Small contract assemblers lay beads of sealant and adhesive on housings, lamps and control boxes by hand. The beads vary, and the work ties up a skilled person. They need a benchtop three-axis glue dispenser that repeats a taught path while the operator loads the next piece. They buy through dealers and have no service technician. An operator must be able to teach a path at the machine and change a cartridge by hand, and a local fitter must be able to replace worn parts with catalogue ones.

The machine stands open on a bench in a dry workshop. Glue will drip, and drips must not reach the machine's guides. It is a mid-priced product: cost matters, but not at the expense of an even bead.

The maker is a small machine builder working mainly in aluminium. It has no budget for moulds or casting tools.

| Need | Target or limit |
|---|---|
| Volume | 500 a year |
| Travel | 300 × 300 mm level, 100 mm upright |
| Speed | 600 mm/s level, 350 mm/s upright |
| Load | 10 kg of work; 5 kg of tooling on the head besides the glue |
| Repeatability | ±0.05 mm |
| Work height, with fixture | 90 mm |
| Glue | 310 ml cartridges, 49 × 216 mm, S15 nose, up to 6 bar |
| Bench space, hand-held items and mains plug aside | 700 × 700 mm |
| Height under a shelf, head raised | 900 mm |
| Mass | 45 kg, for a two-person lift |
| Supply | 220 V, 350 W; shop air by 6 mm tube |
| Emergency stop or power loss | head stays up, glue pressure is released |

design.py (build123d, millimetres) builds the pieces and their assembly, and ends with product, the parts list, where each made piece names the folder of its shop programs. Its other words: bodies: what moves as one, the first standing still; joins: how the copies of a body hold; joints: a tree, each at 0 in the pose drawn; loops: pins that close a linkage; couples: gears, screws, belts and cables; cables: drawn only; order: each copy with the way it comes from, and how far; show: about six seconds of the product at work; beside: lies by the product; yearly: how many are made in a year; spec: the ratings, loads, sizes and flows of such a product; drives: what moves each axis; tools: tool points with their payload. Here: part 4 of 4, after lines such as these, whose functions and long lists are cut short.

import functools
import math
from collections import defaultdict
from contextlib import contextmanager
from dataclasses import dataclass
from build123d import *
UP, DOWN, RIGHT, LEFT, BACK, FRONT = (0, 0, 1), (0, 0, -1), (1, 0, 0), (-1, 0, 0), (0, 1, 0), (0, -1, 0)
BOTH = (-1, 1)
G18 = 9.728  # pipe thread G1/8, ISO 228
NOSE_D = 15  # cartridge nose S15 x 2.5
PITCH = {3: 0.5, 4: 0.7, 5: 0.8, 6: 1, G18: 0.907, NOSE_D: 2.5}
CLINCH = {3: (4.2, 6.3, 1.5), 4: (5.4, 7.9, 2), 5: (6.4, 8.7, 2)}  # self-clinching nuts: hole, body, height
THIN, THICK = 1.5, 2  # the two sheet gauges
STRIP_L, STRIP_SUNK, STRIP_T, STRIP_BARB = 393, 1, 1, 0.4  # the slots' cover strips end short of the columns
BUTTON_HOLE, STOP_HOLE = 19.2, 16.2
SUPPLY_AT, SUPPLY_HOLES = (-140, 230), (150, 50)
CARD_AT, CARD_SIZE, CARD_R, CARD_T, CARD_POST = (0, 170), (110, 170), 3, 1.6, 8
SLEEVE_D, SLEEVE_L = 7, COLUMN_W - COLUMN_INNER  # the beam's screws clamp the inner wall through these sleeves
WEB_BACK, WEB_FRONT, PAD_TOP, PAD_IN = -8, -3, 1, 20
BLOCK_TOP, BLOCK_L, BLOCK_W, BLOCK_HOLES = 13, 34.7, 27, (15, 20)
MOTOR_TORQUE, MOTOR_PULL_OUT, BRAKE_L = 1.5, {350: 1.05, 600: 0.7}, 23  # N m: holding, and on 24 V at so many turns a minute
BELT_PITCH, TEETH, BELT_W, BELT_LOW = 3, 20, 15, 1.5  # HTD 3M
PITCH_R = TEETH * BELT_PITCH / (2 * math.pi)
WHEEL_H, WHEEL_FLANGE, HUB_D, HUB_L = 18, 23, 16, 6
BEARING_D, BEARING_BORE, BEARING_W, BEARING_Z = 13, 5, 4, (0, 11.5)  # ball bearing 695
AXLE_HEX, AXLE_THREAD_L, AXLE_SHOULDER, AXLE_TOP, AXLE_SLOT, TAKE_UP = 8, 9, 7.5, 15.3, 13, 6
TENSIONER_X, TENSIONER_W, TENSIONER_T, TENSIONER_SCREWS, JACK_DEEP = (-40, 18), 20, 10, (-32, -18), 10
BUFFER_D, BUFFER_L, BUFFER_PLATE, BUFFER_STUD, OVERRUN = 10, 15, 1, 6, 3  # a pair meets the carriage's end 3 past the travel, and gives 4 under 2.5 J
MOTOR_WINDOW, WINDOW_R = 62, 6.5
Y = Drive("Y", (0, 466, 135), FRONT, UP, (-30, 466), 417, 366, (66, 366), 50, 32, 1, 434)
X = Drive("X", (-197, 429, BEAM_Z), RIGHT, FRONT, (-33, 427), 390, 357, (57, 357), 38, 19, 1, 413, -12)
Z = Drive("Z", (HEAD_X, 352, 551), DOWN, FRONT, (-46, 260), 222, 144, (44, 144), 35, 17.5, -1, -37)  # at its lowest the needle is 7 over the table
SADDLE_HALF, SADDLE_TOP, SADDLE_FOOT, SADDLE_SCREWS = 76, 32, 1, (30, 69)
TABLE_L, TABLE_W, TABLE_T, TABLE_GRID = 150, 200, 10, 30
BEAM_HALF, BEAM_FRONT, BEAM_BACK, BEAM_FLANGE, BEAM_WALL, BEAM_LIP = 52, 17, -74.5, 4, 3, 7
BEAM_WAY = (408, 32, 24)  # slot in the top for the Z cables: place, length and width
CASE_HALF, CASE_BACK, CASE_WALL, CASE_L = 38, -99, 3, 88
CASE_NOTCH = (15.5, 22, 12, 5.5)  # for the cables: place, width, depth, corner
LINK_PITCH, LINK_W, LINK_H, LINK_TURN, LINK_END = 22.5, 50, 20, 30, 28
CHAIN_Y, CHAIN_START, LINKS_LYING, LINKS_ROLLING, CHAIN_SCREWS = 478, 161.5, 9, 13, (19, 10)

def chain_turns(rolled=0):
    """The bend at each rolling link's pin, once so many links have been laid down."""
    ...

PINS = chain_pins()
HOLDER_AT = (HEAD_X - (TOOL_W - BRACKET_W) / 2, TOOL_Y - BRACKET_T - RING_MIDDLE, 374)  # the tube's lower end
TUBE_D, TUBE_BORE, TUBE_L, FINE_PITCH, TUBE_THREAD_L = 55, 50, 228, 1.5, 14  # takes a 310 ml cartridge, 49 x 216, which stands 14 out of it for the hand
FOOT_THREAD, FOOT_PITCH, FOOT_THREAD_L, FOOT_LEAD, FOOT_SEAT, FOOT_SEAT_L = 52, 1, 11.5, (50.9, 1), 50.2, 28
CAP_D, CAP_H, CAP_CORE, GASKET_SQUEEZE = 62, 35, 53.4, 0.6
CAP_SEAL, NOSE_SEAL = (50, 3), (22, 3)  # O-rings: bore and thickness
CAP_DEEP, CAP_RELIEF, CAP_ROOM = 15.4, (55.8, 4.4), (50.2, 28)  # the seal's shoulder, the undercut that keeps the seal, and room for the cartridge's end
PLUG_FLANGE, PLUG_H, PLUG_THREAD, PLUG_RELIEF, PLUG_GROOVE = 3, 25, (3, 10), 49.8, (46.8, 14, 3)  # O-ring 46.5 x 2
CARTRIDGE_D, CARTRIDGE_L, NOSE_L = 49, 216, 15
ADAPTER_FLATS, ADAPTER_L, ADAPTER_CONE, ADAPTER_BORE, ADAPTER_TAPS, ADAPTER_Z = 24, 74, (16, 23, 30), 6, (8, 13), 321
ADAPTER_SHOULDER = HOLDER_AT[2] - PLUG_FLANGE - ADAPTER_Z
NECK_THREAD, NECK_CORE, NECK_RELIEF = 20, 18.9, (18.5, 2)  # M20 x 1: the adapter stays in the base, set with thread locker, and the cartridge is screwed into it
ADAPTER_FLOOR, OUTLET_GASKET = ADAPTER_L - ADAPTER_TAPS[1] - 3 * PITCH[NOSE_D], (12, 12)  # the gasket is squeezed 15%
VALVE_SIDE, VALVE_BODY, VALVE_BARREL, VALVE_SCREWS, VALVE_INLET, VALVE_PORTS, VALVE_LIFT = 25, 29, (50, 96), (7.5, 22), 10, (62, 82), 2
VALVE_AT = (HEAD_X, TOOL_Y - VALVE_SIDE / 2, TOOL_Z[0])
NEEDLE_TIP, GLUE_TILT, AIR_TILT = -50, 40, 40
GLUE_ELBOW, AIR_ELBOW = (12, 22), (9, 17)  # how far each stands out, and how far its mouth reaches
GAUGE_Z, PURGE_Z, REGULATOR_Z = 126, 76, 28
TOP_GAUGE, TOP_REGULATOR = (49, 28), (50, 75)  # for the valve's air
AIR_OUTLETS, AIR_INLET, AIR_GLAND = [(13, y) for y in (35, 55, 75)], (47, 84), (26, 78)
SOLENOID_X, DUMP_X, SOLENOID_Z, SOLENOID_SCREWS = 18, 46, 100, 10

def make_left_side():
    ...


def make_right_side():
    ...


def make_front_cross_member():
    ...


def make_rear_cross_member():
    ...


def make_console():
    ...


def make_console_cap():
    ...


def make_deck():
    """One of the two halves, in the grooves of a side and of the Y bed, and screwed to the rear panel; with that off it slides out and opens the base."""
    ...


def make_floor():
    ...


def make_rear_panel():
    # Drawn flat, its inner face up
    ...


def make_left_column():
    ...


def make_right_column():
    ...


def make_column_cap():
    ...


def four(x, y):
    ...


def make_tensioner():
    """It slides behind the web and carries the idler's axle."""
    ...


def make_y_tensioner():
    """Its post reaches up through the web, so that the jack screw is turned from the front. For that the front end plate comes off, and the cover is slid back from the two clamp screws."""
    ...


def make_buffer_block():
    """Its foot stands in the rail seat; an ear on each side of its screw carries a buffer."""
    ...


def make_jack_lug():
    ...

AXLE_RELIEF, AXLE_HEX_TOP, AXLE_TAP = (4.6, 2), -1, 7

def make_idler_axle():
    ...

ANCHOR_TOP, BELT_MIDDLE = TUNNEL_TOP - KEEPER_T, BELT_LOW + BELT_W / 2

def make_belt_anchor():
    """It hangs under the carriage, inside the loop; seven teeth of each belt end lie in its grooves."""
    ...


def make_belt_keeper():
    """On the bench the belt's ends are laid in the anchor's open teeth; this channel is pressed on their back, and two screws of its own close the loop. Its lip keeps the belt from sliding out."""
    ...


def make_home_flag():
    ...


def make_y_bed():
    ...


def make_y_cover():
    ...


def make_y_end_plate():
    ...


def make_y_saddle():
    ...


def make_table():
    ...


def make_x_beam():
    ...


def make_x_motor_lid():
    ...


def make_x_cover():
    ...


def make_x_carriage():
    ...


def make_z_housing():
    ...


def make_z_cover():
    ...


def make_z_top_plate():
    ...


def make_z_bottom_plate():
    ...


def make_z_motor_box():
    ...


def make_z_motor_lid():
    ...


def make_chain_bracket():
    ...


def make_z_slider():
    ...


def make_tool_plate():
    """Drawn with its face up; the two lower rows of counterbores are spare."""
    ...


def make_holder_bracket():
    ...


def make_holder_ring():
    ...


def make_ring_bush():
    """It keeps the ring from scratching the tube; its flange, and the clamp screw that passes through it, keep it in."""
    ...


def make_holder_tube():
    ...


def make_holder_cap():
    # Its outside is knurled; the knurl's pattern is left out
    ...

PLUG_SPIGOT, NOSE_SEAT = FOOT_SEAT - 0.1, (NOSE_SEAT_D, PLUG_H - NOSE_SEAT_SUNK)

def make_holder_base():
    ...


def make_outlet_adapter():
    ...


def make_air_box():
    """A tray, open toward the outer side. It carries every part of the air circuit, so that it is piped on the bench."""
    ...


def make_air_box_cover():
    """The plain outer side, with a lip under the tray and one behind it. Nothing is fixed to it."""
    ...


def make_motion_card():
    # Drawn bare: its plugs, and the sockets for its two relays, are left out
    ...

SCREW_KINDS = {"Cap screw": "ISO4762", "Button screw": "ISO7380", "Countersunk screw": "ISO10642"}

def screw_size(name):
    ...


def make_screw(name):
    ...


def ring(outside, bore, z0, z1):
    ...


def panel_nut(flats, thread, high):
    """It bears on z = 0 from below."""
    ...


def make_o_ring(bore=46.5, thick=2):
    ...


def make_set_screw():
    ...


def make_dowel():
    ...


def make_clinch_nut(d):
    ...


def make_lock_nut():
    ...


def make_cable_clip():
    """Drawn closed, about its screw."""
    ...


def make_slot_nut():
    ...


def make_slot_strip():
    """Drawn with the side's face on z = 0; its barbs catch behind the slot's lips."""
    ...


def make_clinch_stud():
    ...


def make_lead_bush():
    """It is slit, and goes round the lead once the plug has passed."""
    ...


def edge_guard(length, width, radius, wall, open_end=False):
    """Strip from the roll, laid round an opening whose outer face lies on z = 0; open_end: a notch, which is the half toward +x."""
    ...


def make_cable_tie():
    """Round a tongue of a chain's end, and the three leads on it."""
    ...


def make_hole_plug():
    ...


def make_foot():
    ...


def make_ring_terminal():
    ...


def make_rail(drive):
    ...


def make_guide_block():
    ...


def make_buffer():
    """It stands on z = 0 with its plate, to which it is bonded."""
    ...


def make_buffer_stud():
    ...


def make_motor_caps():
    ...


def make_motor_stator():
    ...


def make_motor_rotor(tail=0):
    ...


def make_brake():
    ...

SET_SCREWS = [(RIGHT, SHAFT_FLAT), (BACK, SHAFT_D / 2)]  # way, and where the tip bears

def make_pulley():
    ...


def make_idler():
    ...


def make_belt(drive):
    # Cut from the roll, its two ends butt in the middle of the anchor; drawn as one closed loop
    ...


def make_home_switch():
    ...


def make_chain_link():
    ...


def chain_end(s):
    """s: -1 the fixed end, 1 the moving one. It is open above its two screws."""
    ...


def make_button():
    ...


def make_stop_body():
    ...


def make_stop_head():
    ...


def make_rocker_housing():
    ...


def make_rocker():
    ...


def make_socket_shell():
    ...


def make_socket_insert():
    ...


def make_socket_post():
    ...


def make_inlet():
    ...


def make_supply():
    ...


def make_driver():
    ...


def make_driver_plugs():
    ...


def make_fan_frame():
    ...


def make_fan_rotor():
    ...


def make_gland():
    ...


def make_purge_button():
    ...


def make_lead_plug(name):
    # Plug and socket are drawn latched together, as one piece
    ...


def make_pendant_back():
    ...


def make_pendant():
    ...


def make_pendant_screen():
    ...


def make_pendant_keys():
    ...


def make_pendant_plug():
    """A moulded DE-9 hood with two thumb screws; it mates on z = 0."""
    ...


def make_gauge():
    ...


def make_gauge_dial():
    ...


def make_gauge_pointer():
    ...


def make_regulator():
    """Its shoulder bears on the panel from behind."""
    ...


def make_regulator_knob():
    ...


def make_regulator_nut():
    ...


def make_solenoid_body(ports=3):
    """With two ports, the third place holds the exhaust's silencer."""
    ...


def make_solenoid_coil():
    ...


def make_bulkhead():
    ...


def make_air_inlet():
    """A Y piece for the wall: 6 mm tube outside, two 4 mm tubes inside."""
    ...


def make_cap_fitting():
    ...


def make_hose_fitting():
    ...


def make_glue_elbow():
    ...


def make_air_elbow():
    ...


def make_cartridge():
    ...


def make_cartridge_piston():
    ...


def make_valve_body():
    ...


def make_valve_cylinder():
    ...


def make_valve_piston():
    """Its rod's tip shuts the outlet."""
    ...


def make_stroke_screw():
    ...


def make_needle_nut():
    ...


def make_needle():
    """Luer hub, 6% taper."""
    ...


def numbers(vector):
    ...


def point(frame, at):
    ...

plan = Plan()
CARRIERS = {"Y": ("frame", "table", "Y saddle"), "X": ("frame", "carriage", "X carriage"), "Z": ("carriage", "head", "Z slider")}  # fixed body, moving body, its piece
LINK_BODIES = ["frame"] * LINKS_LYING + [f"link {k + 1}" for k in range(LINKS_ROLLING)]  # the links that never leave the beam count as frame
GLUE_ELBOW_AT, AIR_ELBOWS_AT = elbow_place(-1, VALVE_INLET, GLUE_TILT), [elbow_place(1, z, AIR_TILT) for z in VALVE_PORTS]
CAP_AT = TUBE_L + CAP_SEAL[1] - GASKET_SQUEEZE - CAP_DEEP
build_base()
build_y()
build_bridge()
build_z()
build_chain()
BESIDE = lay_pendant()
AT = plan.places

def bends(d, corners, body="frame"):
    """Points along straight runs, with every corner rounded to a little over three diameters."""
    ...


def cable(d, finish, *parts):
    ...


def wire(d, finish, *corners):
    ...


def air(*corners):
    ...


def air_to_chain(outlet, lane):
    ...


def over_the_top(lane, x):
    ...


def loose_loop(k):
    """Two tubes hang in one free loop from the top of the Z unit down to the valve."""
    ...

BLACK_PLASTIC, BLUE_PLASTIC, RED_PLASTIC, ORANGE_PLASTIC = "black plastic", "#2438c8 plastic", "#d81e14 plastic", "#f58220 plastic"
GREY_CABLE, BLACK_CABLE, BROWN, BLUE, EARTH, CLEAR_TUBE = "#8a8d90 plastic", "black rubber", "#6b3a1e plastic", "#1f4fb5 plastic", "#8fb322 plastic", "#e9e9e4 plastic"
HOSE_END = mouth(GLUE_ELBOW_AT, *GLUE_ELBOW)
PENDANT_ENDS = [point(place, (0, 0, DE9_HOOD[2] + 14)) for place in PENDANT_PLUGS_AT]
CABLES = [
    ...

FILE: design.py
    wire(5, ORANGE_PLASTIC, PENDANT_ENDS[0], PENDANT_ENDS[0] + (0, -40, -13), (372, 150, 2.5), (372, 400, 2.5), (PENDANT_ENDS[1].X, 400, 2.5), PENDANT_ENDS[1]),
    # Air in the box. One branch of the inlet runs through the dump valve and the front regulator to the cartridge; without power the dump valve shuts the supply off and vents
    # the holder back through that regulator, so its gauge falls to zero. The other runs through the top regulator to the solenoid, and keeps the dispensing valve shut.
    air((42, 84, 14), (42, 84, 32), (40, 60, 46), (40, 60, 84), (40, 82, 84)),
    air((40, 82, 100), (40, 54, 100), (27, 52, 70), (27, 48, 20), (27, 27, 20)),
    air((49, 27, 20), (49, 46, 20), (62, 40, 60), (13, 35, 100), (*AIR_OUTLETS[0], 170)),
    air((38, 27, 37), (38, 44, 37), (38, 44, GAUGE_Z), (38, 24, GAUGE_Z)),
    air((52, 84, 14), (52, 84, 30), (66, 79, 46), (66, 79, 128), (61, 83, 142), (61, 83, 152)),
    air((50, 66, 152), (50, 66, 122), (*TOP_GAUGE, 122), (*TOP_GAUGE, 156)),
    air((39, 83, 152), (39, 83, 138), (24, 60, 118), (12, 58, 84), (12, 82, 84)),
    air((12, 82, 100), (12, 55, 100), (*AIR_OUTLETS[1], 170)),
    air((12, 82, 116), (12, 62, 116), (*AIR_OUTLETS[2], 150), (*AIR_OUTLETS[2], 170)),
    # Air to the head, and glue to the valve
    cable(4, CLEAR_TUBE, air_to_chain(AIR_OUTLETS[0], 481), over_the_top(481, 181), [["head", [180, 300, 650]], ["head", [162, 277, 686]]],
          bends(4, [(*HOLDER_AT[:2], 668), (*HOLDER_AT[:2], HOLDER_AT[2] + CAP_AT + CAP_H + 5)], "head")),
    *[cable(4, CLEAR_TUBE, air_to_chain(outlet, 486 + 5 * k), over_the_top(486 + 5 * k, 186 + 5 * k), loose_loop(k)) for k, outlet in enumerate(AIR_OUTLETS[1:])],
    cable(8, "white plastic", [["head", [*HOLDER_AT[:2], ADAPTER_Z - 15], list(DOWN)], ["head", numbers(point(GLUE_ELBOW_AT, (GLUE_ELBOW[1], 0, GLUE_ELBOW[0]))), numbers((HOSE_END[0] - HOSE_END[1]).normalized())]]),
]

if __name__ == "__main__":
    assembly = Compound(children=[
        *[place * make_front_cross_member() for place in AT["Front cross member"]],  # Front cross member
        *[place * make_left_side() for place in AT["Left side"]],  # Left side
        *[place * make_rear_cross_member() for place in AT["Rear cross member"]],  # Rear cross member
        *[place * make_right_side() for place in AT["Right side"]],  # Right side
        *[place * make_slot_strip() for place in AT["Slot strip"]],  # Slot strip
        *[place * make_cable_clip() for place in AT["Cable clip"]],  # Cable clip
        *[place * make_console() for place in AT["Console"]],  # Console
        *[place * ring(8, 4.3, 0, 0.5) for place in AT["Toothed washer"]],  # Toothed washer
        *[place * make_ring_terminal() for place in AT["Earth terminal"]],  # Earth terminal
        *[place * make_button() for place in AT["Button"]],  # Button
        *[place * panel_nut(22, 19, 4) for place in AT["Button nut"]],  # Button nut
        *[place * ring(40, STOP_HOLE, 0, 1) for place in AT["Stop collar"]],  # Stop collar
        *[place * make_stop_body() for place in AT["Stop button"]],  # Stop button
        *[place * make_stop_head() for place in AT["Stop button head"]],  # Stop button head
        *[place * panel_nut(19, 16, 4) for place in AT["Stop nut"]],  # Stop nut
        *[place * make_rocker_housing() for place in AT["Rocker switch"]],  # Rocker switch
        *[place * make_rocker() for place in AT["Rocker"]],  # Rocker
        *[place * make_socket_shell() for place in AT["Pendant socket"]],  # Pendant socket
        *[place * make_socket_insert() for place in AT["Pendant socket insert"]],  # Pendant socket insert
        *[place * make_socket_post() for place in AT["Socket post"]],  # Socket post
        *[place * make_console_cap() for place in AT["Console cap"]],  # Console cap
        *[place * make_y_bed() for place in AT["Y bed"]],  # Y bed
        *[place * make_lead_bush() for place in AT["Lead bush"]],  # Lead bush
        *[place * make_y_tensioner() for place in AT["Y tensioner"]],  # Y tensioner
        *[place * make_tensioner() for place in AT["Tensioner"]],  # Tensioner
        *[place * make_idler_axle() for place in AT["Idler axle"]],  # Idler axle
        *[place * make_jack_lug() for place in AT["Jack lug"]],  # Jack lug
        *[place * make_idler() for place in AT["Idler"]],  # Idler
        *[place * ring(BEARING_D, 8, 0, BEARING_W) for place in AT["Bearing outer ring"]],  # Bearing outer ring
        *[place * ring(7.6, BEARING_BORE, 0, BEARING_W) for place in AT["Bearing inner ring"]],  # Bearing inner ring
        *[place * ring(7, 5.1, 0, BEARING_Z[1] - BEARING_W) for place in AT["Bearing spacer"]],  # Bearing spacer
        *[place * ring(7, 3.2, 0, 0.5) for place in AT["Washer M3"]],  # Washer M3
        *[place * make_motor_rotor() for place in AT["Motor rotor"]],  # Motor rotor
        *[place * make_motor_caps() for place in AT["Motor caps"]],  # Motor caps
        *[place * make_motor_stator() for place in AT["Motor stator"]],  # Motor stator
        *[place * make_pulley() for place in AT["Pulley"]],  # Pulley
        *[place * make_set_screw() for place in AT["Set screw"]],  # Set screw
        *[place * make_rail(Y) for place in AT["Y rail"]],  # Y rail
        *[place * make_guide_block() for place in AT["Y guide block"]],  # Y guide block
        *[place * make_belt(Y) for place in AT["Y belt"]],  # Y belt
        *[place * make_y_saddle() for place in AT["Y saddle"]],  # Y saddle
        *[place * make_dowel() for place in AT["Dowel"]],  # Dowel
        *[place * make_belt_keeper() for place in AT["Belt keeper"]],  # Belt keeper
        *[place * make_belt_anchor() for place in AT["Belt anchor"]],  # Belt anchor
        *[place * make_home_flag() for place in AT["Home flag"]],  # Home flag
        *[place * make_buffer_block() for place in AT["Buffer block"]],  # Buffer block
        *[place * make_buffer_stud() for place in AT["Buffer stud"]],  # Buffer stud
        *[place * make_buffer() for place in AT["Buffer"]],  # Buffer
        *[place * make_home_switch() for place in AT["Home switch"]],  # Home switch
        *[place * make_deck() for place in AT["Deck"]],  # Deck
        *[place * make_clinch_stud() for place in AT["Earth stud"]],  # Earth stud
        *[place * make_y_cover() for place in AT["Y cover"]],  # Y cover
        *[place * make_y_end_plate() for place in AT["Y end plate"]],  # Y end plate
        *[place * make_table() for place in AT["Table"]],  # Table
        *[place * make_floor() for place in AT["Floor"]],  # Floor
        *[place * make_clinch_nut(5) for place in AT["Clinch nut M5"]],  # Clinch nut M5
        *[place * make_clinch_nut(4) for place in AT["Clinch nut M4"]],  # Clinch nut M4
        *[place * ring(CLINCH[3][0], 3, 0, THICK + CARD_POST) for place in AT["Standoff"]],  # Standoff
        *[place * make_lock_nut() for place in AT["Lock nut"]],  # Lock nut
        *[place * make_foot() for place in AT["Foot"]],  # Foot
        *[place * make_supply() for place in AT["Power supply"]],  # Power supply
        *[place * make_driver() for place in AT["Stepper driver"]],  # Stepper driver
        *[place * make_driver_plugs() for place in AT["Driver plugs"]],  # Driver plugs
        *[place * make_motion_card() for place in AT["Motion card"]],  # Motion card
        *[place * make_slot_nut() for place in AT["Slot nut"]],  # Slot nut
        *[place * make_left_column() for place in AT["Left column"]],  # Left column
        *[place * make_hole_plug() for place in AT["Hole plug"]],  # Hole plug
        *[place * make_right_column() for place in AT["Right column"]],  # Right column
        *[place * make_x_beam() for place in AT["X beam"]],  # X beam
        *[place * edge_guard(*BEAM_WAY[1:], WINDOW_R, BEAM_FLANGE) for place in AT["Beam edge guard"]],  # Beam edge guard
        *[place * make_rail(X) for place in AT["X rail"]],  # X rail
        *[place * make_guide_block() for place in AT["X guide block"]],  # X guide block
        *[place * make_belt(X) for place in AT["X belt"]],  # X belt
        *[place * make_x_carriage() for place in AT["X carriage"]],  # X carriage
        *[place * make_x_motor_lid() for place in AT["X motor lid"]],  # X motor lid
        *[place * ring(SLEEVE_D, 4.3, 0, SLEEVE_L) for place in AT["Column sleeve"]],  # Column sleeve
        *[place * make_column_cap() for place in AT["Column cap"]],  # Column cap
        *[place * make_x_cover() for place in AT["X cover"]],  # X cover
        *[place * make_z_housing() for place in AT["Z housing"]],  # Z housing
        *[place * make_motor_rotor(16) for place in AT["Brake motor rotor"]],  # Brake motor rotor
        *[place * make_motor_caps() for place in AT["Brake motor caps"]],  # Brake motor caps
        *[place * make_motor_stator() for place in AT["Brake motor stator"]],  # Brake motor stator
        *[place * make_brake() for place in AT["Brake"]],  # Brake
        *[place * make_rail(Z) for place in AT["Z rail"]],  # Z rail
        *[place * make_guide_block() for place in AT["Z guide block"]],  # Z guide block
        *[place * make_belt(Z) for place in AT["Z belt"]],  # Z belt
        *[place * make_z_slider() for place in AT["Z slider"]],  # Z slider
        *[place * make_z_motor_box() for place in AT["Z motor box"]],  # Z motor box
        *[place * edge_guard(2 * CASE_NOTCH[2], CASE_NOTCH[1], CASE_NOTCH[3], CASE_WALL, True) for place in AT["Box edge guard"]],  # Box edge guard
        *[place * make_lead_plug("Motor plug") for place in AT["Motor plug"]],  # Motor plug
        *[place * make_lead_plug("Brake plug") for place in AT["Brake plug"]],  # Brake plug
        *[place * make_lead_plug("Switch plug") for place in AT["Switch plug"]],  # Switch plug
        *[place * make_z_motor_lid() for place in AT["Z motor lid"]],  # Z motor lid
        *[place * make_z_top_plate() for place in AT["Z top plate"]],  # Z top plate
        *[place * make_z_bottom_plate() for place in AT["Z bottom plate"]],  # Z bottom plate
        *[place * make_z_cover() for place in AT["Z cover"]],  # Z cover
        *[place * make_chain_bracket() for place in AT["Chain bracket"]],  # Chain bracket
        *[place * chain_end(-1) for place in AT["Chain fixed end"]],  # Chain fixed end
        *[place * make_chain_link() for place in AT["Chain link"]],  # Chain link
        *[place * chain_end(1) for place in AT["Chain moving end"]],  # Chain moving end
        *[place * make_cable_tie() for place in AT["Cable tie"]],  # Cable tie
        *[place * make_tool_plate() for place in AT["Tool plate"]],  # Tool plate
        *[place * make_valve_piston() for place in AT["Valve piston"]],  # Valve piston
        *[place * make_valve_body() for place in AT["Valve body"]],  # Valve body
        *[place * make_valve_cylinder() for place in AT["Valve cylinder"]],  # Valve cylinder
        *[place * make_stroke_screw() for place in AT["Stroke screw"]],  # Stroke screw
        *[place * make_needle() for place in AT["Needle"]],  # Needle
        *[place * make_needle_nut() for place in AT["Needle nut"]],  # Needle nut
        *[place * make_glue_elbow() for place in AT["Glue elbow"]],  # Glue elbow
        *[place * make_air_elbow() for place in AT["Air elbow"]],  # Air elbow
        *[place * make_holder_bracket() for place in AT["Holder bracket"]],  # Holder bracket
        *[place * make_holder_ring() for place in AT["Holder ring"]],  # Holder ring
        *[place * make_ring_bush() for place in AT["Ring bush"]],  # Ring bush
        *[place * ring(10, 5.3, 0, 1) for place in AT["Washer M5"]],  # Washer M5
        *[place * make_holder_base() for place in AT["Holder base"]],  # Holder base
        *[place * make_o_ring() for place in AT["O-ring"]],  # O-ring
        *[place * make_holder_tube() for place in AT["Holder tube"]],  # Holder tube
        *[place * make_o_ring(*NOSE_SEAL) for place in AT["Nose seal"]],  # Nose seal
        *[place * make_cartridge() for place in AT["Cartridge"]],  # Cartridge
        *[place * make_cartridge_piston() for place in AT["Cartridge piston"]],  # Cartridge piston
        *[place * make_outlet_adapter() for place in AT["Outlet adapter"]],  # Outlet adapter
        *[place * ring(OUTLET_GASKET[0], ADAPTER_BORE, 0, OUTLET_GASKET[1]) for place in AT["Outlet gasket"]],  # Outlet gasket
        *[place * make_hose_fitting() for place in AT["Hose fitting"]],  # Hose fitting
        *[place * make_holder_cap() for place in AT["Holder cap"]],  # Holder cap
        *[place * make_o_ring(*CAP_SEAL) for place in AT["Cap seal"]],  # Cap seal
        *[place * make_cap_fitting() for place in AT["Cap fitting"]],  # Cap fitting
        *[place * make_air_box() for place in AT["Air box"]],  # Air box
        *[place * make_clinch_nut(3) for place in AT["Clinch nut M3"]],  # Clinch nut M3
        *[place * make_gauge() for place in AT["Gauge"]],  # Gauge
        *[place * make_gauge_dial() for place in AT["Gauge dial"]],  # Gauge dial
        *[place * make_gauge_pointer() for place in AT["Gauge pointer"]],  # Gauge pointer
        *[place * ring(46, 40, -5, 0) for place in AT["Gauge nut"]],  # Gauge nut
        *[place * make_regulator() for place in AT["Regulator"]],  # Regulator
        *[place * make_regulator_knob() for place in AT["Regulator knob"]],  # Regulator knob
        *[place * make_regulator_nut() for place in AT["Regulator nut"]],  # Regulator nut
        *[place * make_purge_button() for place in AT["Purge button"]],  # Purge button
        *[place * panel_nut(14, 12, 3) for place in AT["Purge nut"]],  # Purge nut
        *[place * make_solenoid_body() for place in AT["Solenoid valve"]],  # Solenoid valve
        *[place * make_solenoid_coil() for place in AT["Solenoid coil"]],  # Solenoid coil
        *[place * make_solenoid_body(2) for place in AT["Dump valve"]],  # Dump valve
        *[place * make_solenoid_coil() for place in AT["Dump coil"]],  # Dump coil
        *[place * make_air_box_cover() for place in AT["Air box cover"]],  # Air box cover
        *[place * make_bulkhead() for place in AT["Bulkhead"]],  # Bulkhead
        *[place * panel_nut(14, 12, 4) for place in AT["Bulkhead nut"]],  # Bulkhead nut
        *[place * make_gland() for place in AT["Cable gland"]],  # Cable gland
        *[place * panel_nut(15, 12, 4) for place in AT["Gland nut"]],  # Gland nut
        *[place * make_air_inlet() for place in AT["Air inlet"]],  # Air inlet
        *[place * make_rear_panel() for place in AT["Rear panel"]],  # Rear panel
        *[place * make_inlet() for place in AT["Mains inlet"]],  # Mains inlet
        *[place * make_fan_frame() for place in AT["Fan"]],  # Fan
        *[place * make_fan_rotor() for place in AT["Fan rotor"]],  # Fan rotor
        *[place * make_pendant_back() for place in AT["Pendant back"]],  # Pendant back
        *[place * make_pendant() for place in AT["Pendant"]],  # Pendant
        *[place * make_pendant_screen() for place in AT["Pendant screen"]],  # Pendant screen
        *[place * make_pendant_keys() for place in AT["Pendant keys"]],  # Pendant keys
        *[place * make_pendant_plug() for place in AT["Pendant plug"]],  # Pendant plug
        *[place * make_screw("Button screw M3x6") for place in AT["Button screw M3x6"]],  # Button screw M3x6
        *[place * make_screw("Button screw M3x8") for place in AT["Button screw M3x8"]],  # Button screw M3x8
        *[place * make_screw("Button screw M3x10") for place in AT["Button screw M3x10"]],  # Button screw M3x10
        *[place * make_screw("Button screw M3x16") for place in AT["Button screw M3x16"]],  # Button screw M3x16
        *[place * make_screw("Button screw M4x6") for place in AT["Button screw M4x6"]],  # Button screw M4x6
        *[place * make_screw("Button screw M4x8") for place in AT["Button screw M4x8"]],  # Button screw M4x8
        *[place * make_screw("Button screw M4x12") for place in AT["Button screw M4x12"]],  # Button screw M4x12
        *[place * make_screw("Button screw M4x16") for place in AT["Button screw M4x16"]],  # Button screw M4x16
        *[place * make_screw("Button screw M4x35") for place in AT["Button screw M4x35"]],  # Button screw M4x35
        *[place * make_screw("Button screw M4x45") for place in AT["Button screw M4x45"]],  # Button screw M4x45
        *[place * make_screw("Cap screw M3x8") for place in AT["Cap screw M3x8"]],  # Cap screw M3x8
        *[place * make_screw("Cap screw M4x8") for place in AT["Cap screw M4x8"]],  # Cap screw M4x8
        *[place * make_screw("Cap screw M4x12") for place in AT["Cap screw M4x12"]],  # Cap screw M4x12
        *[place * make_screw("Cap screw M4x16") for place in AT["Cap screw M4x16"]],  # Cap screw M4x16
        *[place * make_screw("Cap screw M4x20") for place in AT["Cap screw M4x20"]],  # Cap screw M4x20
        *[place * make_screw("Cap screw M4x25") for place in AT["Cap screw M4x25"]],  # Cap screw M4x25
        *[place * make_screw("Cap screw M4x35") for place in AT["Cap screw M4x35"]],  # Cap screw M4x35
        *[place * make_screw("Cap screw M5x10") for place in AT["Cap screw M5x10"]],  # Cap screw M5x10
        *[place * make_screw("Cap screw M5x20") for place in AT["Cap screw M5x20"]],  # Cap screw M5x20
        *[place * make_screw("Cap screw M5x45") for place in AT["Cap screw M5x45"]],  # Cap screw M5x45
        *[place * make_screw("Cap screw M6x16") for place in AT["Cap screw M6x16"]],  # Cap screw M6x16
        *[place * make_screw("Countersunk screw M3x12") for place in AT["Countersunk screw M3x12"]],  # Countersunk screw M3x12
        *[place * make_screw("Countersunk screw M3x16") for place in AT["Countersunk screw M3x16"]],  # Countersunk screw M3x16
        *[place * make_screw("Countersunk screw M4x16") for place in AT["Countersunk screw M4x16"]],  # Countersunk screw M4x16
    ])

ALUMINIUM, PROFILE, SHEET, STEEL, STAINLESS = "aluminium 6061-T6", "aluminium 6063-T6", "aluminium 5052-H32", "steel DC01", "stainless steel 304"
SILVER, GREY, GOLD, BLACK = "aluminium", "#c9ccce paint", "#c2951f aluminium", "#141414 aluminium"


def made(material, finish, *names):
    return {name: {"folder": name.lower().replace(" ", "_"), "material": material, "finish": finish} for name in names}


def bought(name, material, finish, grams, *threads):
    return {"bought": name, "material": material, "finish": finish, "grams": grams, **({"threads": [entry for group in threads for entry in group]} if threads else {})}


def thread(male, d, z0, z1, points=((0, 0),), pitch=None):
    return [{"male": male, "d": d, "pitch": pitch or PITCH[d], "from": [x, y, z0], "to": [x, y, z1]} for x, y in points]


def side_thread(d, at, way, deep):
    return [{"male": False, "d": d, "pitch": PITCH[d], "from": numbers(at), "to": numbers(Vector(at) - Vector(way) * deep)}]


MOTOR = "stepper motor NEMA 23, 57 x 64, 1.8 degrees, 3 A, 1.5 N m"
BRAKE_MOTOR = MOTOR + ", with permanent-magnet power-off brake 24 V 11 W, 2 N m"
CHAIN = "drag chain 15 x 40, bend radius 43"
VALVE = "needle dispensing valve, double-acting air cylinder 16 mm, 4 to 7 bar, with Luer needle"
STOP = "emergency stop button 16 mm, twist to release, 2 NC"
ROCKER = "lit rocker switch 32 x 25, 2-pole, 16 A, 230 V"
SOCKET = "D-sub socket DE-9, panel mount"
DRIVER = "stepper driver 24 V, 4.2 A, 6400 microsteps a turn"
FAN = "axial fan 60 x 60 x 25, 24 V 2 W"
GAUGE = "panel pressure gauge 40 mm, 10 bar"
REGULATOR = "panel air regulator, relieving, with reverse flow, 0 to 6 bar"
SOLENOID = "solenoid valve 5/2, 24 V 2 W"
DUMP = "solenoid valve 3/2, normally closed, with silencer, 24 V 2 W"
BUFFER = "stop buffer 10 x 15, polyurethane 90 Shore A, stud M4 x 6"
PENDANT = "teach pendant with screen, keys and lead, RS-232, 5 V"
CARTRIDGE = "glue cartridge 310 ml, 49 x 216"

PIECES = {
    **made(PROFILE, SILVER, "Left side", "Right side", "Console", "Left column", "Right column", "Y bed", "Y cover", "X beam", "X cover", "Z housing", "Z cover", "Z motor box",
           "Y saddle", "X carriage", "Z slider", "Buffer block"),
    **made(ALUMINIUM, SILVER, "Front cross member", "Rear cross member", "Y end plate", "Table", "Z top plate", "Z bottom plate", "Tool plate", "Tensioner", "Y tensioner", "Jack lug", "Belt anchor", "Outlet adapter"),
    **made(ALUMINIUM, GOLD, "Holder bracket", "Holder ring"),
    **made(ALUMINIUM, BLACK, "Holder tube", "Holder cap", "Holder base"),
    **made("acetal (POM)", "white plastic", "Ring bush"),
    **made(SHEET, SILVER, "Column cap", "X motor lid", "Z motor lid"),
    **made("galvanised steel DX51D", "zinc steel", "Floor", "Rear panel"),
    **made(STEEL, GREY, "Deck", "Air box", "Air box cover"),
    **made(STAINLESS, "stainless steel", "Console cap", "Chain bracket", "Home flag", "Belt keeper"),
    **made("alloy steel 42CrMo4", "blackened steel", "Idler axle"),  # from quenched and tempered bar
    **made("FR4", "green plastic", "Motion card"),
    **{name: {"bought": f"{SCREW_KINDS[screw_size(name)[0]]} {name.split()[-1]}", **({"finish": "stainless steel"} if name.startswith("Button") else {})} for name in AT if " screw M" in name},
    "Set screw": {"bought": "ISO4026 M3x4"},
    "Dowel": {"bought": "ISO2338 4x12"},
    "Washer M3": {"bought": "ISO7089 M3"},
    "Washer M5": {"bought": "ISO7089 M5"},
    "Lock nut": {"bought": "ISO10511 M4"},
    "Clinch nut M3": {"bought": "CLINCH M3"},
    "Clinch nut M4": {"bought": "CLINCH M4"},
    "Clinch nut M5": {"bought": "CLINCH M5"},
    "Earth stud": {"bought": "STUD M4x10"},
    "Toothed washer": bought("toothed lock washer DIN 6797 M4", "steel", "zinc steel", 0.1),
    "Lead bush": bought("split rubber cable bush 12.3 x 3.2, 8 long", "rubber", "black rubber", 1.1),
    "Beam edge guard": bought("rubber edge guard for a 4 mm wall, from the roll", "rubber", "black rubber", 0.9),
    "Box edge guard": bought("rubber edge guard for a 3 mm wall, from the roll", "rubber", "black rubber", 0.3),
    "Cable tie": {**bought("cable tie 2.5 x 100", "PA6", BLACK_PLASTIC, 0.25), "flexible": True},
    "Motor plug": bought("latching wire-to-wire plug and socket, keyed, 4-pole, 9 A", "PA6", "white plastic", 3),
    "Brake plug": bought("latching wire-to-wire plug and socket, keyed, 2-pole, 3 A", "PA6", "white plastic", 0.8),
    "Switch plug": bought("latching wire-to-wire plug and socket, keyed, 3-pole, 3 A", "PA6", "white plastic", 1.1),
    "Slot strip": bought(f"cover strip for profile slot 8, cut to {STRIP_L}", "PP", "#c9ccce plastic", 6.5),
    "Cable clip": bought("moulded cable clip for 6 mm, screw M4", "PA6", BLACK_PLASTIC, 0.65),
    "Column sleeve": bought("steel spacer 7 x 4.3, 30 long", "steel", "zinc steel", 5.6),
    "Outlet gasket": bought("FKM sleeve gasket 12 x 6, 12 long", "rubber FKM", "black rubber", 1.8),
    "Standoff": {"bought": "STANDOFF M3x10"},
    "Bearing inner ring": {"bought": "BEARING 695"},
    "Bearing outer ring": {"bought": "BEARING 695"},
    "Bearing spacer": bought("spacer 7 x 5.1, 7.5 long", "aluminium", "aluminium", 0.4),
    "O-ring": {"bought": "ORING 46.5x2", "material": "rubber NBR"},
    "Cap seal": {"bought": "ORING 50x3", "material": "rubber NBR"},
    "Nose seal": {"bought": "ORING 22x3", "material": "rubber NBR"},
    "Slot nut": bought("T-slot nut for profile, slot 8, M6", "steel", "zinc steel", 13.8, thread(False, 6, 1.2, -6.4)),
    "Hole plug": bought("hole plug 12 mm, flat head 15.5", "PA6", BLACK_PLASTIC, 0.6),
    "Foot": bought("rubber foot 30 x 15 with steel washer, screw hole M5", "rubber", "black rubber", 10),
    **{f"{drive.name} rail": bought(f"profile rail and carriage miniature 12, {drive.rail_length} long", "steel", "steel", round(0.65 * drive.rail_length)) for drive in (X, Y, Z)},
    **{f"{drive.name} guide block": bought(f"profile rail and carriage miniature 12, {drive.rail_length} long", "steel", "steel", 34,
                                           thread(False, 3, BLOCK_TOP, BLOCK_TOP - 3.5, four(BLOCK_HOLES[0] / 2, BLOCK_HOLES[1] / 2))) for drive in (X, Y, Z)},
    **{f"{drive.name} belt": {**bought("timing belt HTD 3M, 15 wide, steel cords, open length", "rubber", "black rubber", round(0.045 * (2 * drive.idler + TEETH * BELT_PITCH))), "flexible": True} for drive in (X, Y, Z)},
    "Pulley": bought("timing pulley HTD 3M, 20 teeth, 15 wide, bore 8", "aluminium", "aluminium", 12, *[side_thread(3, Vector(way) * HUB_D / 2 - (0, 0, HUB_L / 2), way, 4.5) for way, tip in SET_SCREWS]),
    "Idler": bought("timing idler HTD 3M, 20 teeth, 15 wide, for two 695 bearings", "aluminium", "aluminium", 7),
    "Motor caps": bought(MOTOR, "aluminium", "aluminium", 130),
    "Motor stator": bought(MOTOR, "steel", "blackened steel", 560),
    "Motor rotor": bought(MOTOR, "steel", "steel", 260),
    "Brake motor caps": bought(BRAKE_MOTOR, "aluminium", "aluminium", 130),
    "Brake motor stator": bought(BRAKE_MOTOR, "steel", "blackened steel", 560),
    "Brake motor rotor": bought(BRAKE_MOTOR, "steel", "steel", 300),
    "Brake": bought(BRAKE_MOTOR, "steel", "zinc steel", 300),
    "Buffer": bought(BUFFER, "TPU", "black rubber", 1.3),
    "Buffer stud": bought(BUFFER, "steel", "zinc steel", 1.2, thread(True, 4, 0, -BUFFER_STUD)),
    "Home switch": bought("slotted optical sensor 5 mm, 24 V, NPN", "PC", BLACK_PLASTIC, 3),
    "Chain link": bought(CHAIN, "PA6-GF30", BLACK_PLASTIC, 9),
    "Chain fixed end": bought(CHAIN, "PA6-GF30", BLACK_PLASTIC, 9),
    "Chain moving end": bought(CHAIN, "PA6-GF30", BLACK_PLASTIC, 9),
    "Button": bought("panel push button 19 mm, momentary, flush, 24 V", "stainless steel", "stainless steel", 20, thread(True, 19, 0, -16, pitch=1)),
    "Button nut": bought("panel nut M19 x 1", "brass", "nickel", 4, thread(False, 19, 0, -4, pitch=1)),
    "Stop button": bought(STOP, "PA6", BLACK_PLASTIC, 10, thread(True, 16, 0, -9.5, pitch=1)),
    "Stop button head": bought(STOP, "PC", RED_PLASTIC, 8),
    "Stop nut": bought("panel nut M16 x 1", "brass", "nickel", 3, thread(False, 16, 0, -4, pitch=1)),
    "Stop collar": bought("yellow legend disc 40 mm for a 16 mm emergency stop", "ABS", "#f2cf12 plastic", 1),
    "Rocker switch": bought(ROCKER, "PA6", BLACK_PLASTIC, 12),
    "Rocker": bought(ROCKER, "PC", RED_PLASTIC, 2),
    "Pendant socket": bought(SOCKET, "steel", "nickel", 6),
    "Pendant socket insert": bought(SOCKET, "PBT-GF30", BLUE_PLASTIC, 1),
    "Socket post": bought("D-sub jack post, stud M3", "brass", "nickel", 1, thread(True, 3, 0, -6)),
    "Mains inlet": bought("IEC appliance inlet C14, 10 A, with fuse, snap-in, 2 mm panel", "PA6", BLACK_PLASTIC, 17),
    "Earth terminal": bought("ring terminal M4 for the earth wires", "copper", "tin", 1),
    "Power supply": bought("enclosed power supply 24 V 350 W, 14.6 A, 215 x 115 x 30", "aluminium", "aluminium", 760, thread(False, 4, 0, 4.5, four(SUPPLY_HOLES[0] / 2, SUPPLY_HOLES[1] / 2))),
    "Stepper driver": bought(DRIVER, "aluminium", "black paint", 260),
    "Driver plugs": bought(DRIVER, "PA6", "#3c9a4e plastic", 15),
    "Fan": bought(FAN, "PBT-GF30", BLACK_PLASTIC, 35),
    "Fan rotor": bought(FAN, "PBT-GF30", BLACK_PLASTIC, 25),
    "Cable gland": bought("cable gland M12 x 1.5", "PA6", BLACK_PLASTIC, 4, thread(True, 12, 0, -8, pitch=1.5)),
    "Gland nut": bought("gland locknut M12 x 1.5", "PA6", BLACK_PLASTIC, 1, thread(False, 12, 0, -4, pitch=1.5)),
    "Purge button": bought("panel push button 12 mm, momentary, 24 V", "brass", "nickel", 15, thread(True, 12, 0, -10, pitch=0.75)),
    "Purge nut": bought("panel nut M12 x 0.75", "brass", "nickel", 1.5, thread(False, 12, 0, -3, pitch=0.75)),
    "Gauge": bought(GAUGE, "steel", "chrome", 60, thread(True, 40, 0, -12, pitch=1.5)),
    "Gauge dial": bought(GAUGE, "aluminium", "white paint", 2),
    "Gauge pointer": bought(GAUGE, "aluminium", "black paint", 0.1),
    "Gauge nut": bought("ring nut M40 x 1.5", "PA6", BLACK_PLASTIC, 2, thread(False, 40, 0, -5, pitch=1.5)),
    "Regulator": bought(REGULATOR, "aluminium", "aluminium", 110, thread(True, 30, -THIN, 14, pitch=1.5)),
    "Regulator knob": bought(REGULATOR, "acetal (POM)", BLUE_PLASTIC, 12),
    "Regulator nut": bought("ring nut M30 x 1.5", "acetal (POM)", BLUE_PLASTIC, 7, thread(False, 30, 0, 14, pitch=1.5)),
    "Solenoid valve": bought(SOLENOID, "aluminium", "aluminium", 55, thread(False, 3, 0, 6, [(0, s * SOLENOID_SCREWS) for s in BOTH])),
    "Solenoid coil": bought(SOLENOID, "PA6", BLACK_PLASTIC, 35),
    "Dump valve": bought(DUMP, "aluminium", "aluminium", 55, thread(False, 3, 0, 6, [(0, s * SOLENOID_SCREWS) for s in BOTH])),
    "Dump coil": bought(DUMP, "PA6", BLACK_PLASTIC, 35),
    "Pendant back": bought(PENDANT, "ABS", ORANGE_PLASTIC, 130),
    "Pendant": bought(PENDANT, "ABS", BLACK_PLASTIC, 230),
    "Pendant screen": bought(PENDANT, "acrylic", "#5a5d70 plastic", 5),
    "Pendant keys": bought(PENDANT, "PET", "#b9c4d2 plastic", 10),
    "Pendant plug": bought(PENDANT, "PVC", ORANGE_PLASTIC, 20),
    "Bulkhead": bought("push-in bulkhead union for 4 mm tube, M12 x 1", "brass", "nickel", 16, thread(True, 12, 0, -14, pitch=1)),
    "Bulkhead nut": bought("panel nut M12 x 1", "brass", "nickel", 2, thread(False, 12, 0, -4, pitch=1)),
    "Air inlet": bought("push-in bulkhead Y piece, 6 mm to twice 4 mm, M12 x 1", "brass", "nickel", 30, thread(True, 12, 0, -16, pitch=1)),
    "Cap fitting": bought("push-in fitting G1/8 for 4 mm tube", "brass", "nickel", 16, thread(True, G18, 0, -6)),
    "Hose fitting": bought("compression fitting G1/8 for 8 mm hose", "stainless steel", "stainless steel", 16, thread(True, G18, 0, -6)),
    "Glue elbow": bought("compression elbow G1/8 for 8 mm hose", "PP", BLUE_PLASTIC, 5, thread(True, G18, 0, -6)),
    "Air elbow": bought("push-in elbow M5 for 4 mm tube", "brass", "nickel", 6, thread(True, 5, 0, -3.5)),
    "Cartridge": bought(CARTRIDGE, "HDPE", "white plastic", 47, thread(True, NOSE_D, 0, -NOSE_L)),
    "Cartridge piston": bought(CARTRIDGE, "LDPE", "white plastic", 6.6),
    "Valve body": bought(VALVE, "stainless steel", "stainless steel", 130, side_thread(G18, (-VALVE_SIDE / 2, 0, VALVE_INLET), LEFT, 7), thread(True, 8, -12, -20, pitch=0.75)),
    "Valve cylinder": bought(VALVE, "aluminium", "#1596e0 aluminium", 58, *[side_thread(5, (VALVE_SIDE / 2, 0, z), RIGHT, 4.5) for z in VALVE_PORTS], thread(False, 5, VALVE_BARREL[1], VALVE_BARREL[1] - 10)),
    "Valve piston": bought(VALVE, "stainless steel", "stainless steel", 18),
    "Stroke screw": bought(VALVE, "stainless steel", "stainless steel", 19, thread(True, 5, VALVE_BARREL[1], VALVE_BARREL[1] - 19)),

    "Needle nut": bought(VALVE, "stainless steel", "stainless steel", 7, thread(False, 8, -12, -20, pitch=0.75)),
    "Needle": bought(VALVE, "stainless steel", "stainless steel", 2),
}

# Threads between made pieces
for name, entries in {
    "Idler axle": thread(True, 6, WEB_BACK - AXLE_RELIEF[1], WEB_BACK - AXLE_THREAD_L),
    "Tensioner": thread(False, 6, 0, -TENSIONER_T),
    "Y tensioner": thread(False, 6, 0, -TENSIONER_T),
    "Holder tube": thread(True, TUBE_D, TUBE_L, TUBE_L - TUBE_THREAD_L, pitch=FINE_PITCH) + thread(False, FOOT_THREAD, 0, PLUG_THREAD[1], pitch=FOOT_PITCH),
    "Holder cap": thread(False, TUBE_D, 0, CAP_DEEP - CAP_RELIEF[1], pitch=FINE_PITCH),
    "Holder base": thread(True, FOOT_THREAD, *PLUG_THREAD, pitch=FOOT_PITCH) + thread(False, NECK_THREAD, -PLUG_FLANGE, NOSE_SEAT[1], pitch=FOOT_PITCH),
    "Outlet adapter": thread(True, NECK_THREAD, ADAPTER_L, ADAPTER_SHOULDER + NECK_RELIEF[1], pitch=FOOT_PITCH),
}.items():
    PIECES[name]["threads"] = entries

FEED = TEETH * BELT_PITCH  # mm of travel for one turn of a motor
PEAK = round(1000 * MOTOR_TORQUE / PITCH_R)  # N at the belt
JOINTS, COUPLES, DRIVES = [], [], []
for k, (drive, axis, speed) in enumerate(((Y, BACK, 600), (X, RIGHT, 600), (Z, UP, 350)), 1):
    name, (fixed, moving, piece) = drive.name, CARRIERS[drive.name]
    sense = Vector(axis).dot(Vector(drive.along))
    ends = [sense * (end - drive.drawn) + 0 for end in drive.travel]
    JOINTS.append({"name": name, "type": "slide", "on": fixed, "moves": moving, "at": numbers(point(drive.frame, (drive.drawn, PITCH_R, BELT_MIDDLE))), "axis": list(axis), "range": sorted(ends)})
    JOINTS += [{"name": f"{name} {wheel}", "type": "hinge", "on": fixed, "moves": f"{name} {wheel}", "at": numbers(point(drive.frame, (x, 0, BELT_MIDDLE))), "axis": list(drive.out)}
               for wheel, x in (("motor", 0), ("idler", drive.idler))]
    COUPLES += [{"follows": f"{name} motor", "drive": name, "ratio": -sense * 360 / FEED, "between": [f"Pulley-{k}", f"Belt anchor-{k}"], "belt": f"{name} belt-1"},
                {"follows": f"{name} idler", "drive": f"{name} motor", "between": [f"Idler-{k}", f"Pulley-{k}"], "belt": f"{name} belt-1"}]
    motor = ["Brake motor stator-1", "Brake motor rotor-1"] if drive is Z else [f"Motor stator-{k}", f"Motor rotor-{k}"]
    # Z lifts 28 N with a full cartridge, a quarter of what its motor gives at full speed. With 5 kg more it lifts 77 N, and ramps at 1 m/s2; its brake holds 209 N
    DRIVES.append({"joint": name, "by": motor, "rated": round(1000 * MOTOR_PULL_OUT[60 * speed // FEED] / PITCH_R), "peak": PEAK, "speed": speed, "brake": drive is Z})
JOINTS.append({"name": "valve", "type": "slide", "on": "head", "moves": "piston", "at": numbers(Vector(VALVE_AT) + (0, 0, VALVE_BARREL[0])), "axis": list(UP), "range": [0, VALVE_LIFT]})
DRIVES.append({"joint": "valve", "by": ["Valve cylinder-1", "Valve piston-1"], "rated": 78, "peak": 116, "speed": 100})  # at 4 bar, and at the regulator's 6
JOINTS += [{"name": f"chain {k + 1}", "type": "hinge", "on": LINK_BODIES[LINKS_LYING + k - 1], "moves": LINK_BODIES[LINKS_LYING + k], "at": numbers(PINS[LINKS_LYING + k].position), "axis": list(BACK),
            "range": [-turn - 6 * bool(k), LINK_TURN + 6 * bool(k) - turn], "limp": True} for k, turn in enumerate(chain_turns())]


def cross_to(rolled, seconds=0.12):
    """X moves by two links' pitch for each link that the chain lays down."""
    bends = {f"chain {k + 1}": now - drawn for k, (now, drawn) in enumerate(zip(chain_turns(rolled), chain_turns())) if k not in (5, 11, 12)}
    return {"move": {"X": -2 * LINK_PITCH * rolled, **bends}, "seconds": seconds, "steady": True}


FAR = (X.travel[1] - X.travel[0]) / (2 * LINK_PITCH)  # links laid down at the end of the X travel


def move(seconds, **joints):
    return {"move": joints, "seconds": seconds}


product = {
    "name": "Benchtop three-axis glue dispenser",
    "yearly": 500,
    "pieces": PIECES,
    "bodies": dict(plan.bodies),
    "joins": plan.joins,
    "joints": JOINTS,
    "couples": COUPLES,
    "loops": [{"between": [LINK_BODIES[-1], "carriage"], "at": numbers(PINS[-1].position), "axis": list(BACK)}],
    "drives": DRIVES,
    "tools": [{"on": "Tool plate-1", "at": numbers(Vector(VALVE_AT) + (0, 0, NEEDLE_TIP)), "payload_kg": 5},
              {"on": "Table-1", "at": numbers(point(Y.frame, (Y.drawn, 0, SADDLE_TOP + TABLE_T))), "payload_kg": 10}],
    "beside": BESIDE,
    "cables": CABLES,
    "order": plan.steps,
    "show": [move(0.7, Z=95, Y=300), *map(cross_to, (1, 2, 3, 4, 5, 6, FAR, 6, 5)), move(0.5, Z=0, Y=240), move(0.1, valve=VALVE_LIFT),  # to the far corner, and down to the work
             cross_to(4, 0.3), cross_to(3, 0.3), move(0.6, Y=150), cross_to(4, 0.3), cross_to(5, 0.3), move(0.6, Y=240),  # a bead round a square
             move(0.1, valve=0), move(0.3, Z=60), *map(cross_to, (4, 3, 2, 1, 0)), move(0.6, Z=0, Y=0)],
    "spec": {
        "grams": 37000,
        "volts": 220, "watts": 350,
        "loads": [{"on": "Table-1", "newtons": 100, "way": list(DOWN)}, {"on": "Tool plate-1", "newtons": 50, "way": list(DOWN)}, {"in": "Holder tube-1", "bar": 6}],
        "flows": [{"of": "glue", "bar": 6, "in": numbers(Vector(HOLDER_AT) + (0, 0, PLUG_H)), "out": [*HOLDER_AT[:2], ADAPTER_Z - 13], "bore": 4.5},
                  {"of": "glue", "bar": 6, "in": numbers(point(GLUE_ELBOW_AT, (GLUE_ELBOW[1] - 2, 0, GLUE_ELBOW[0]))), "out": numbers(Vector(VALVE_AT) + (0, 0, NEEDLE_TIP + 1)),
                   "open": {"valve": VALVE_LIFT}, "shut": {"valve": 0}, "bore": 1}],
    },
}
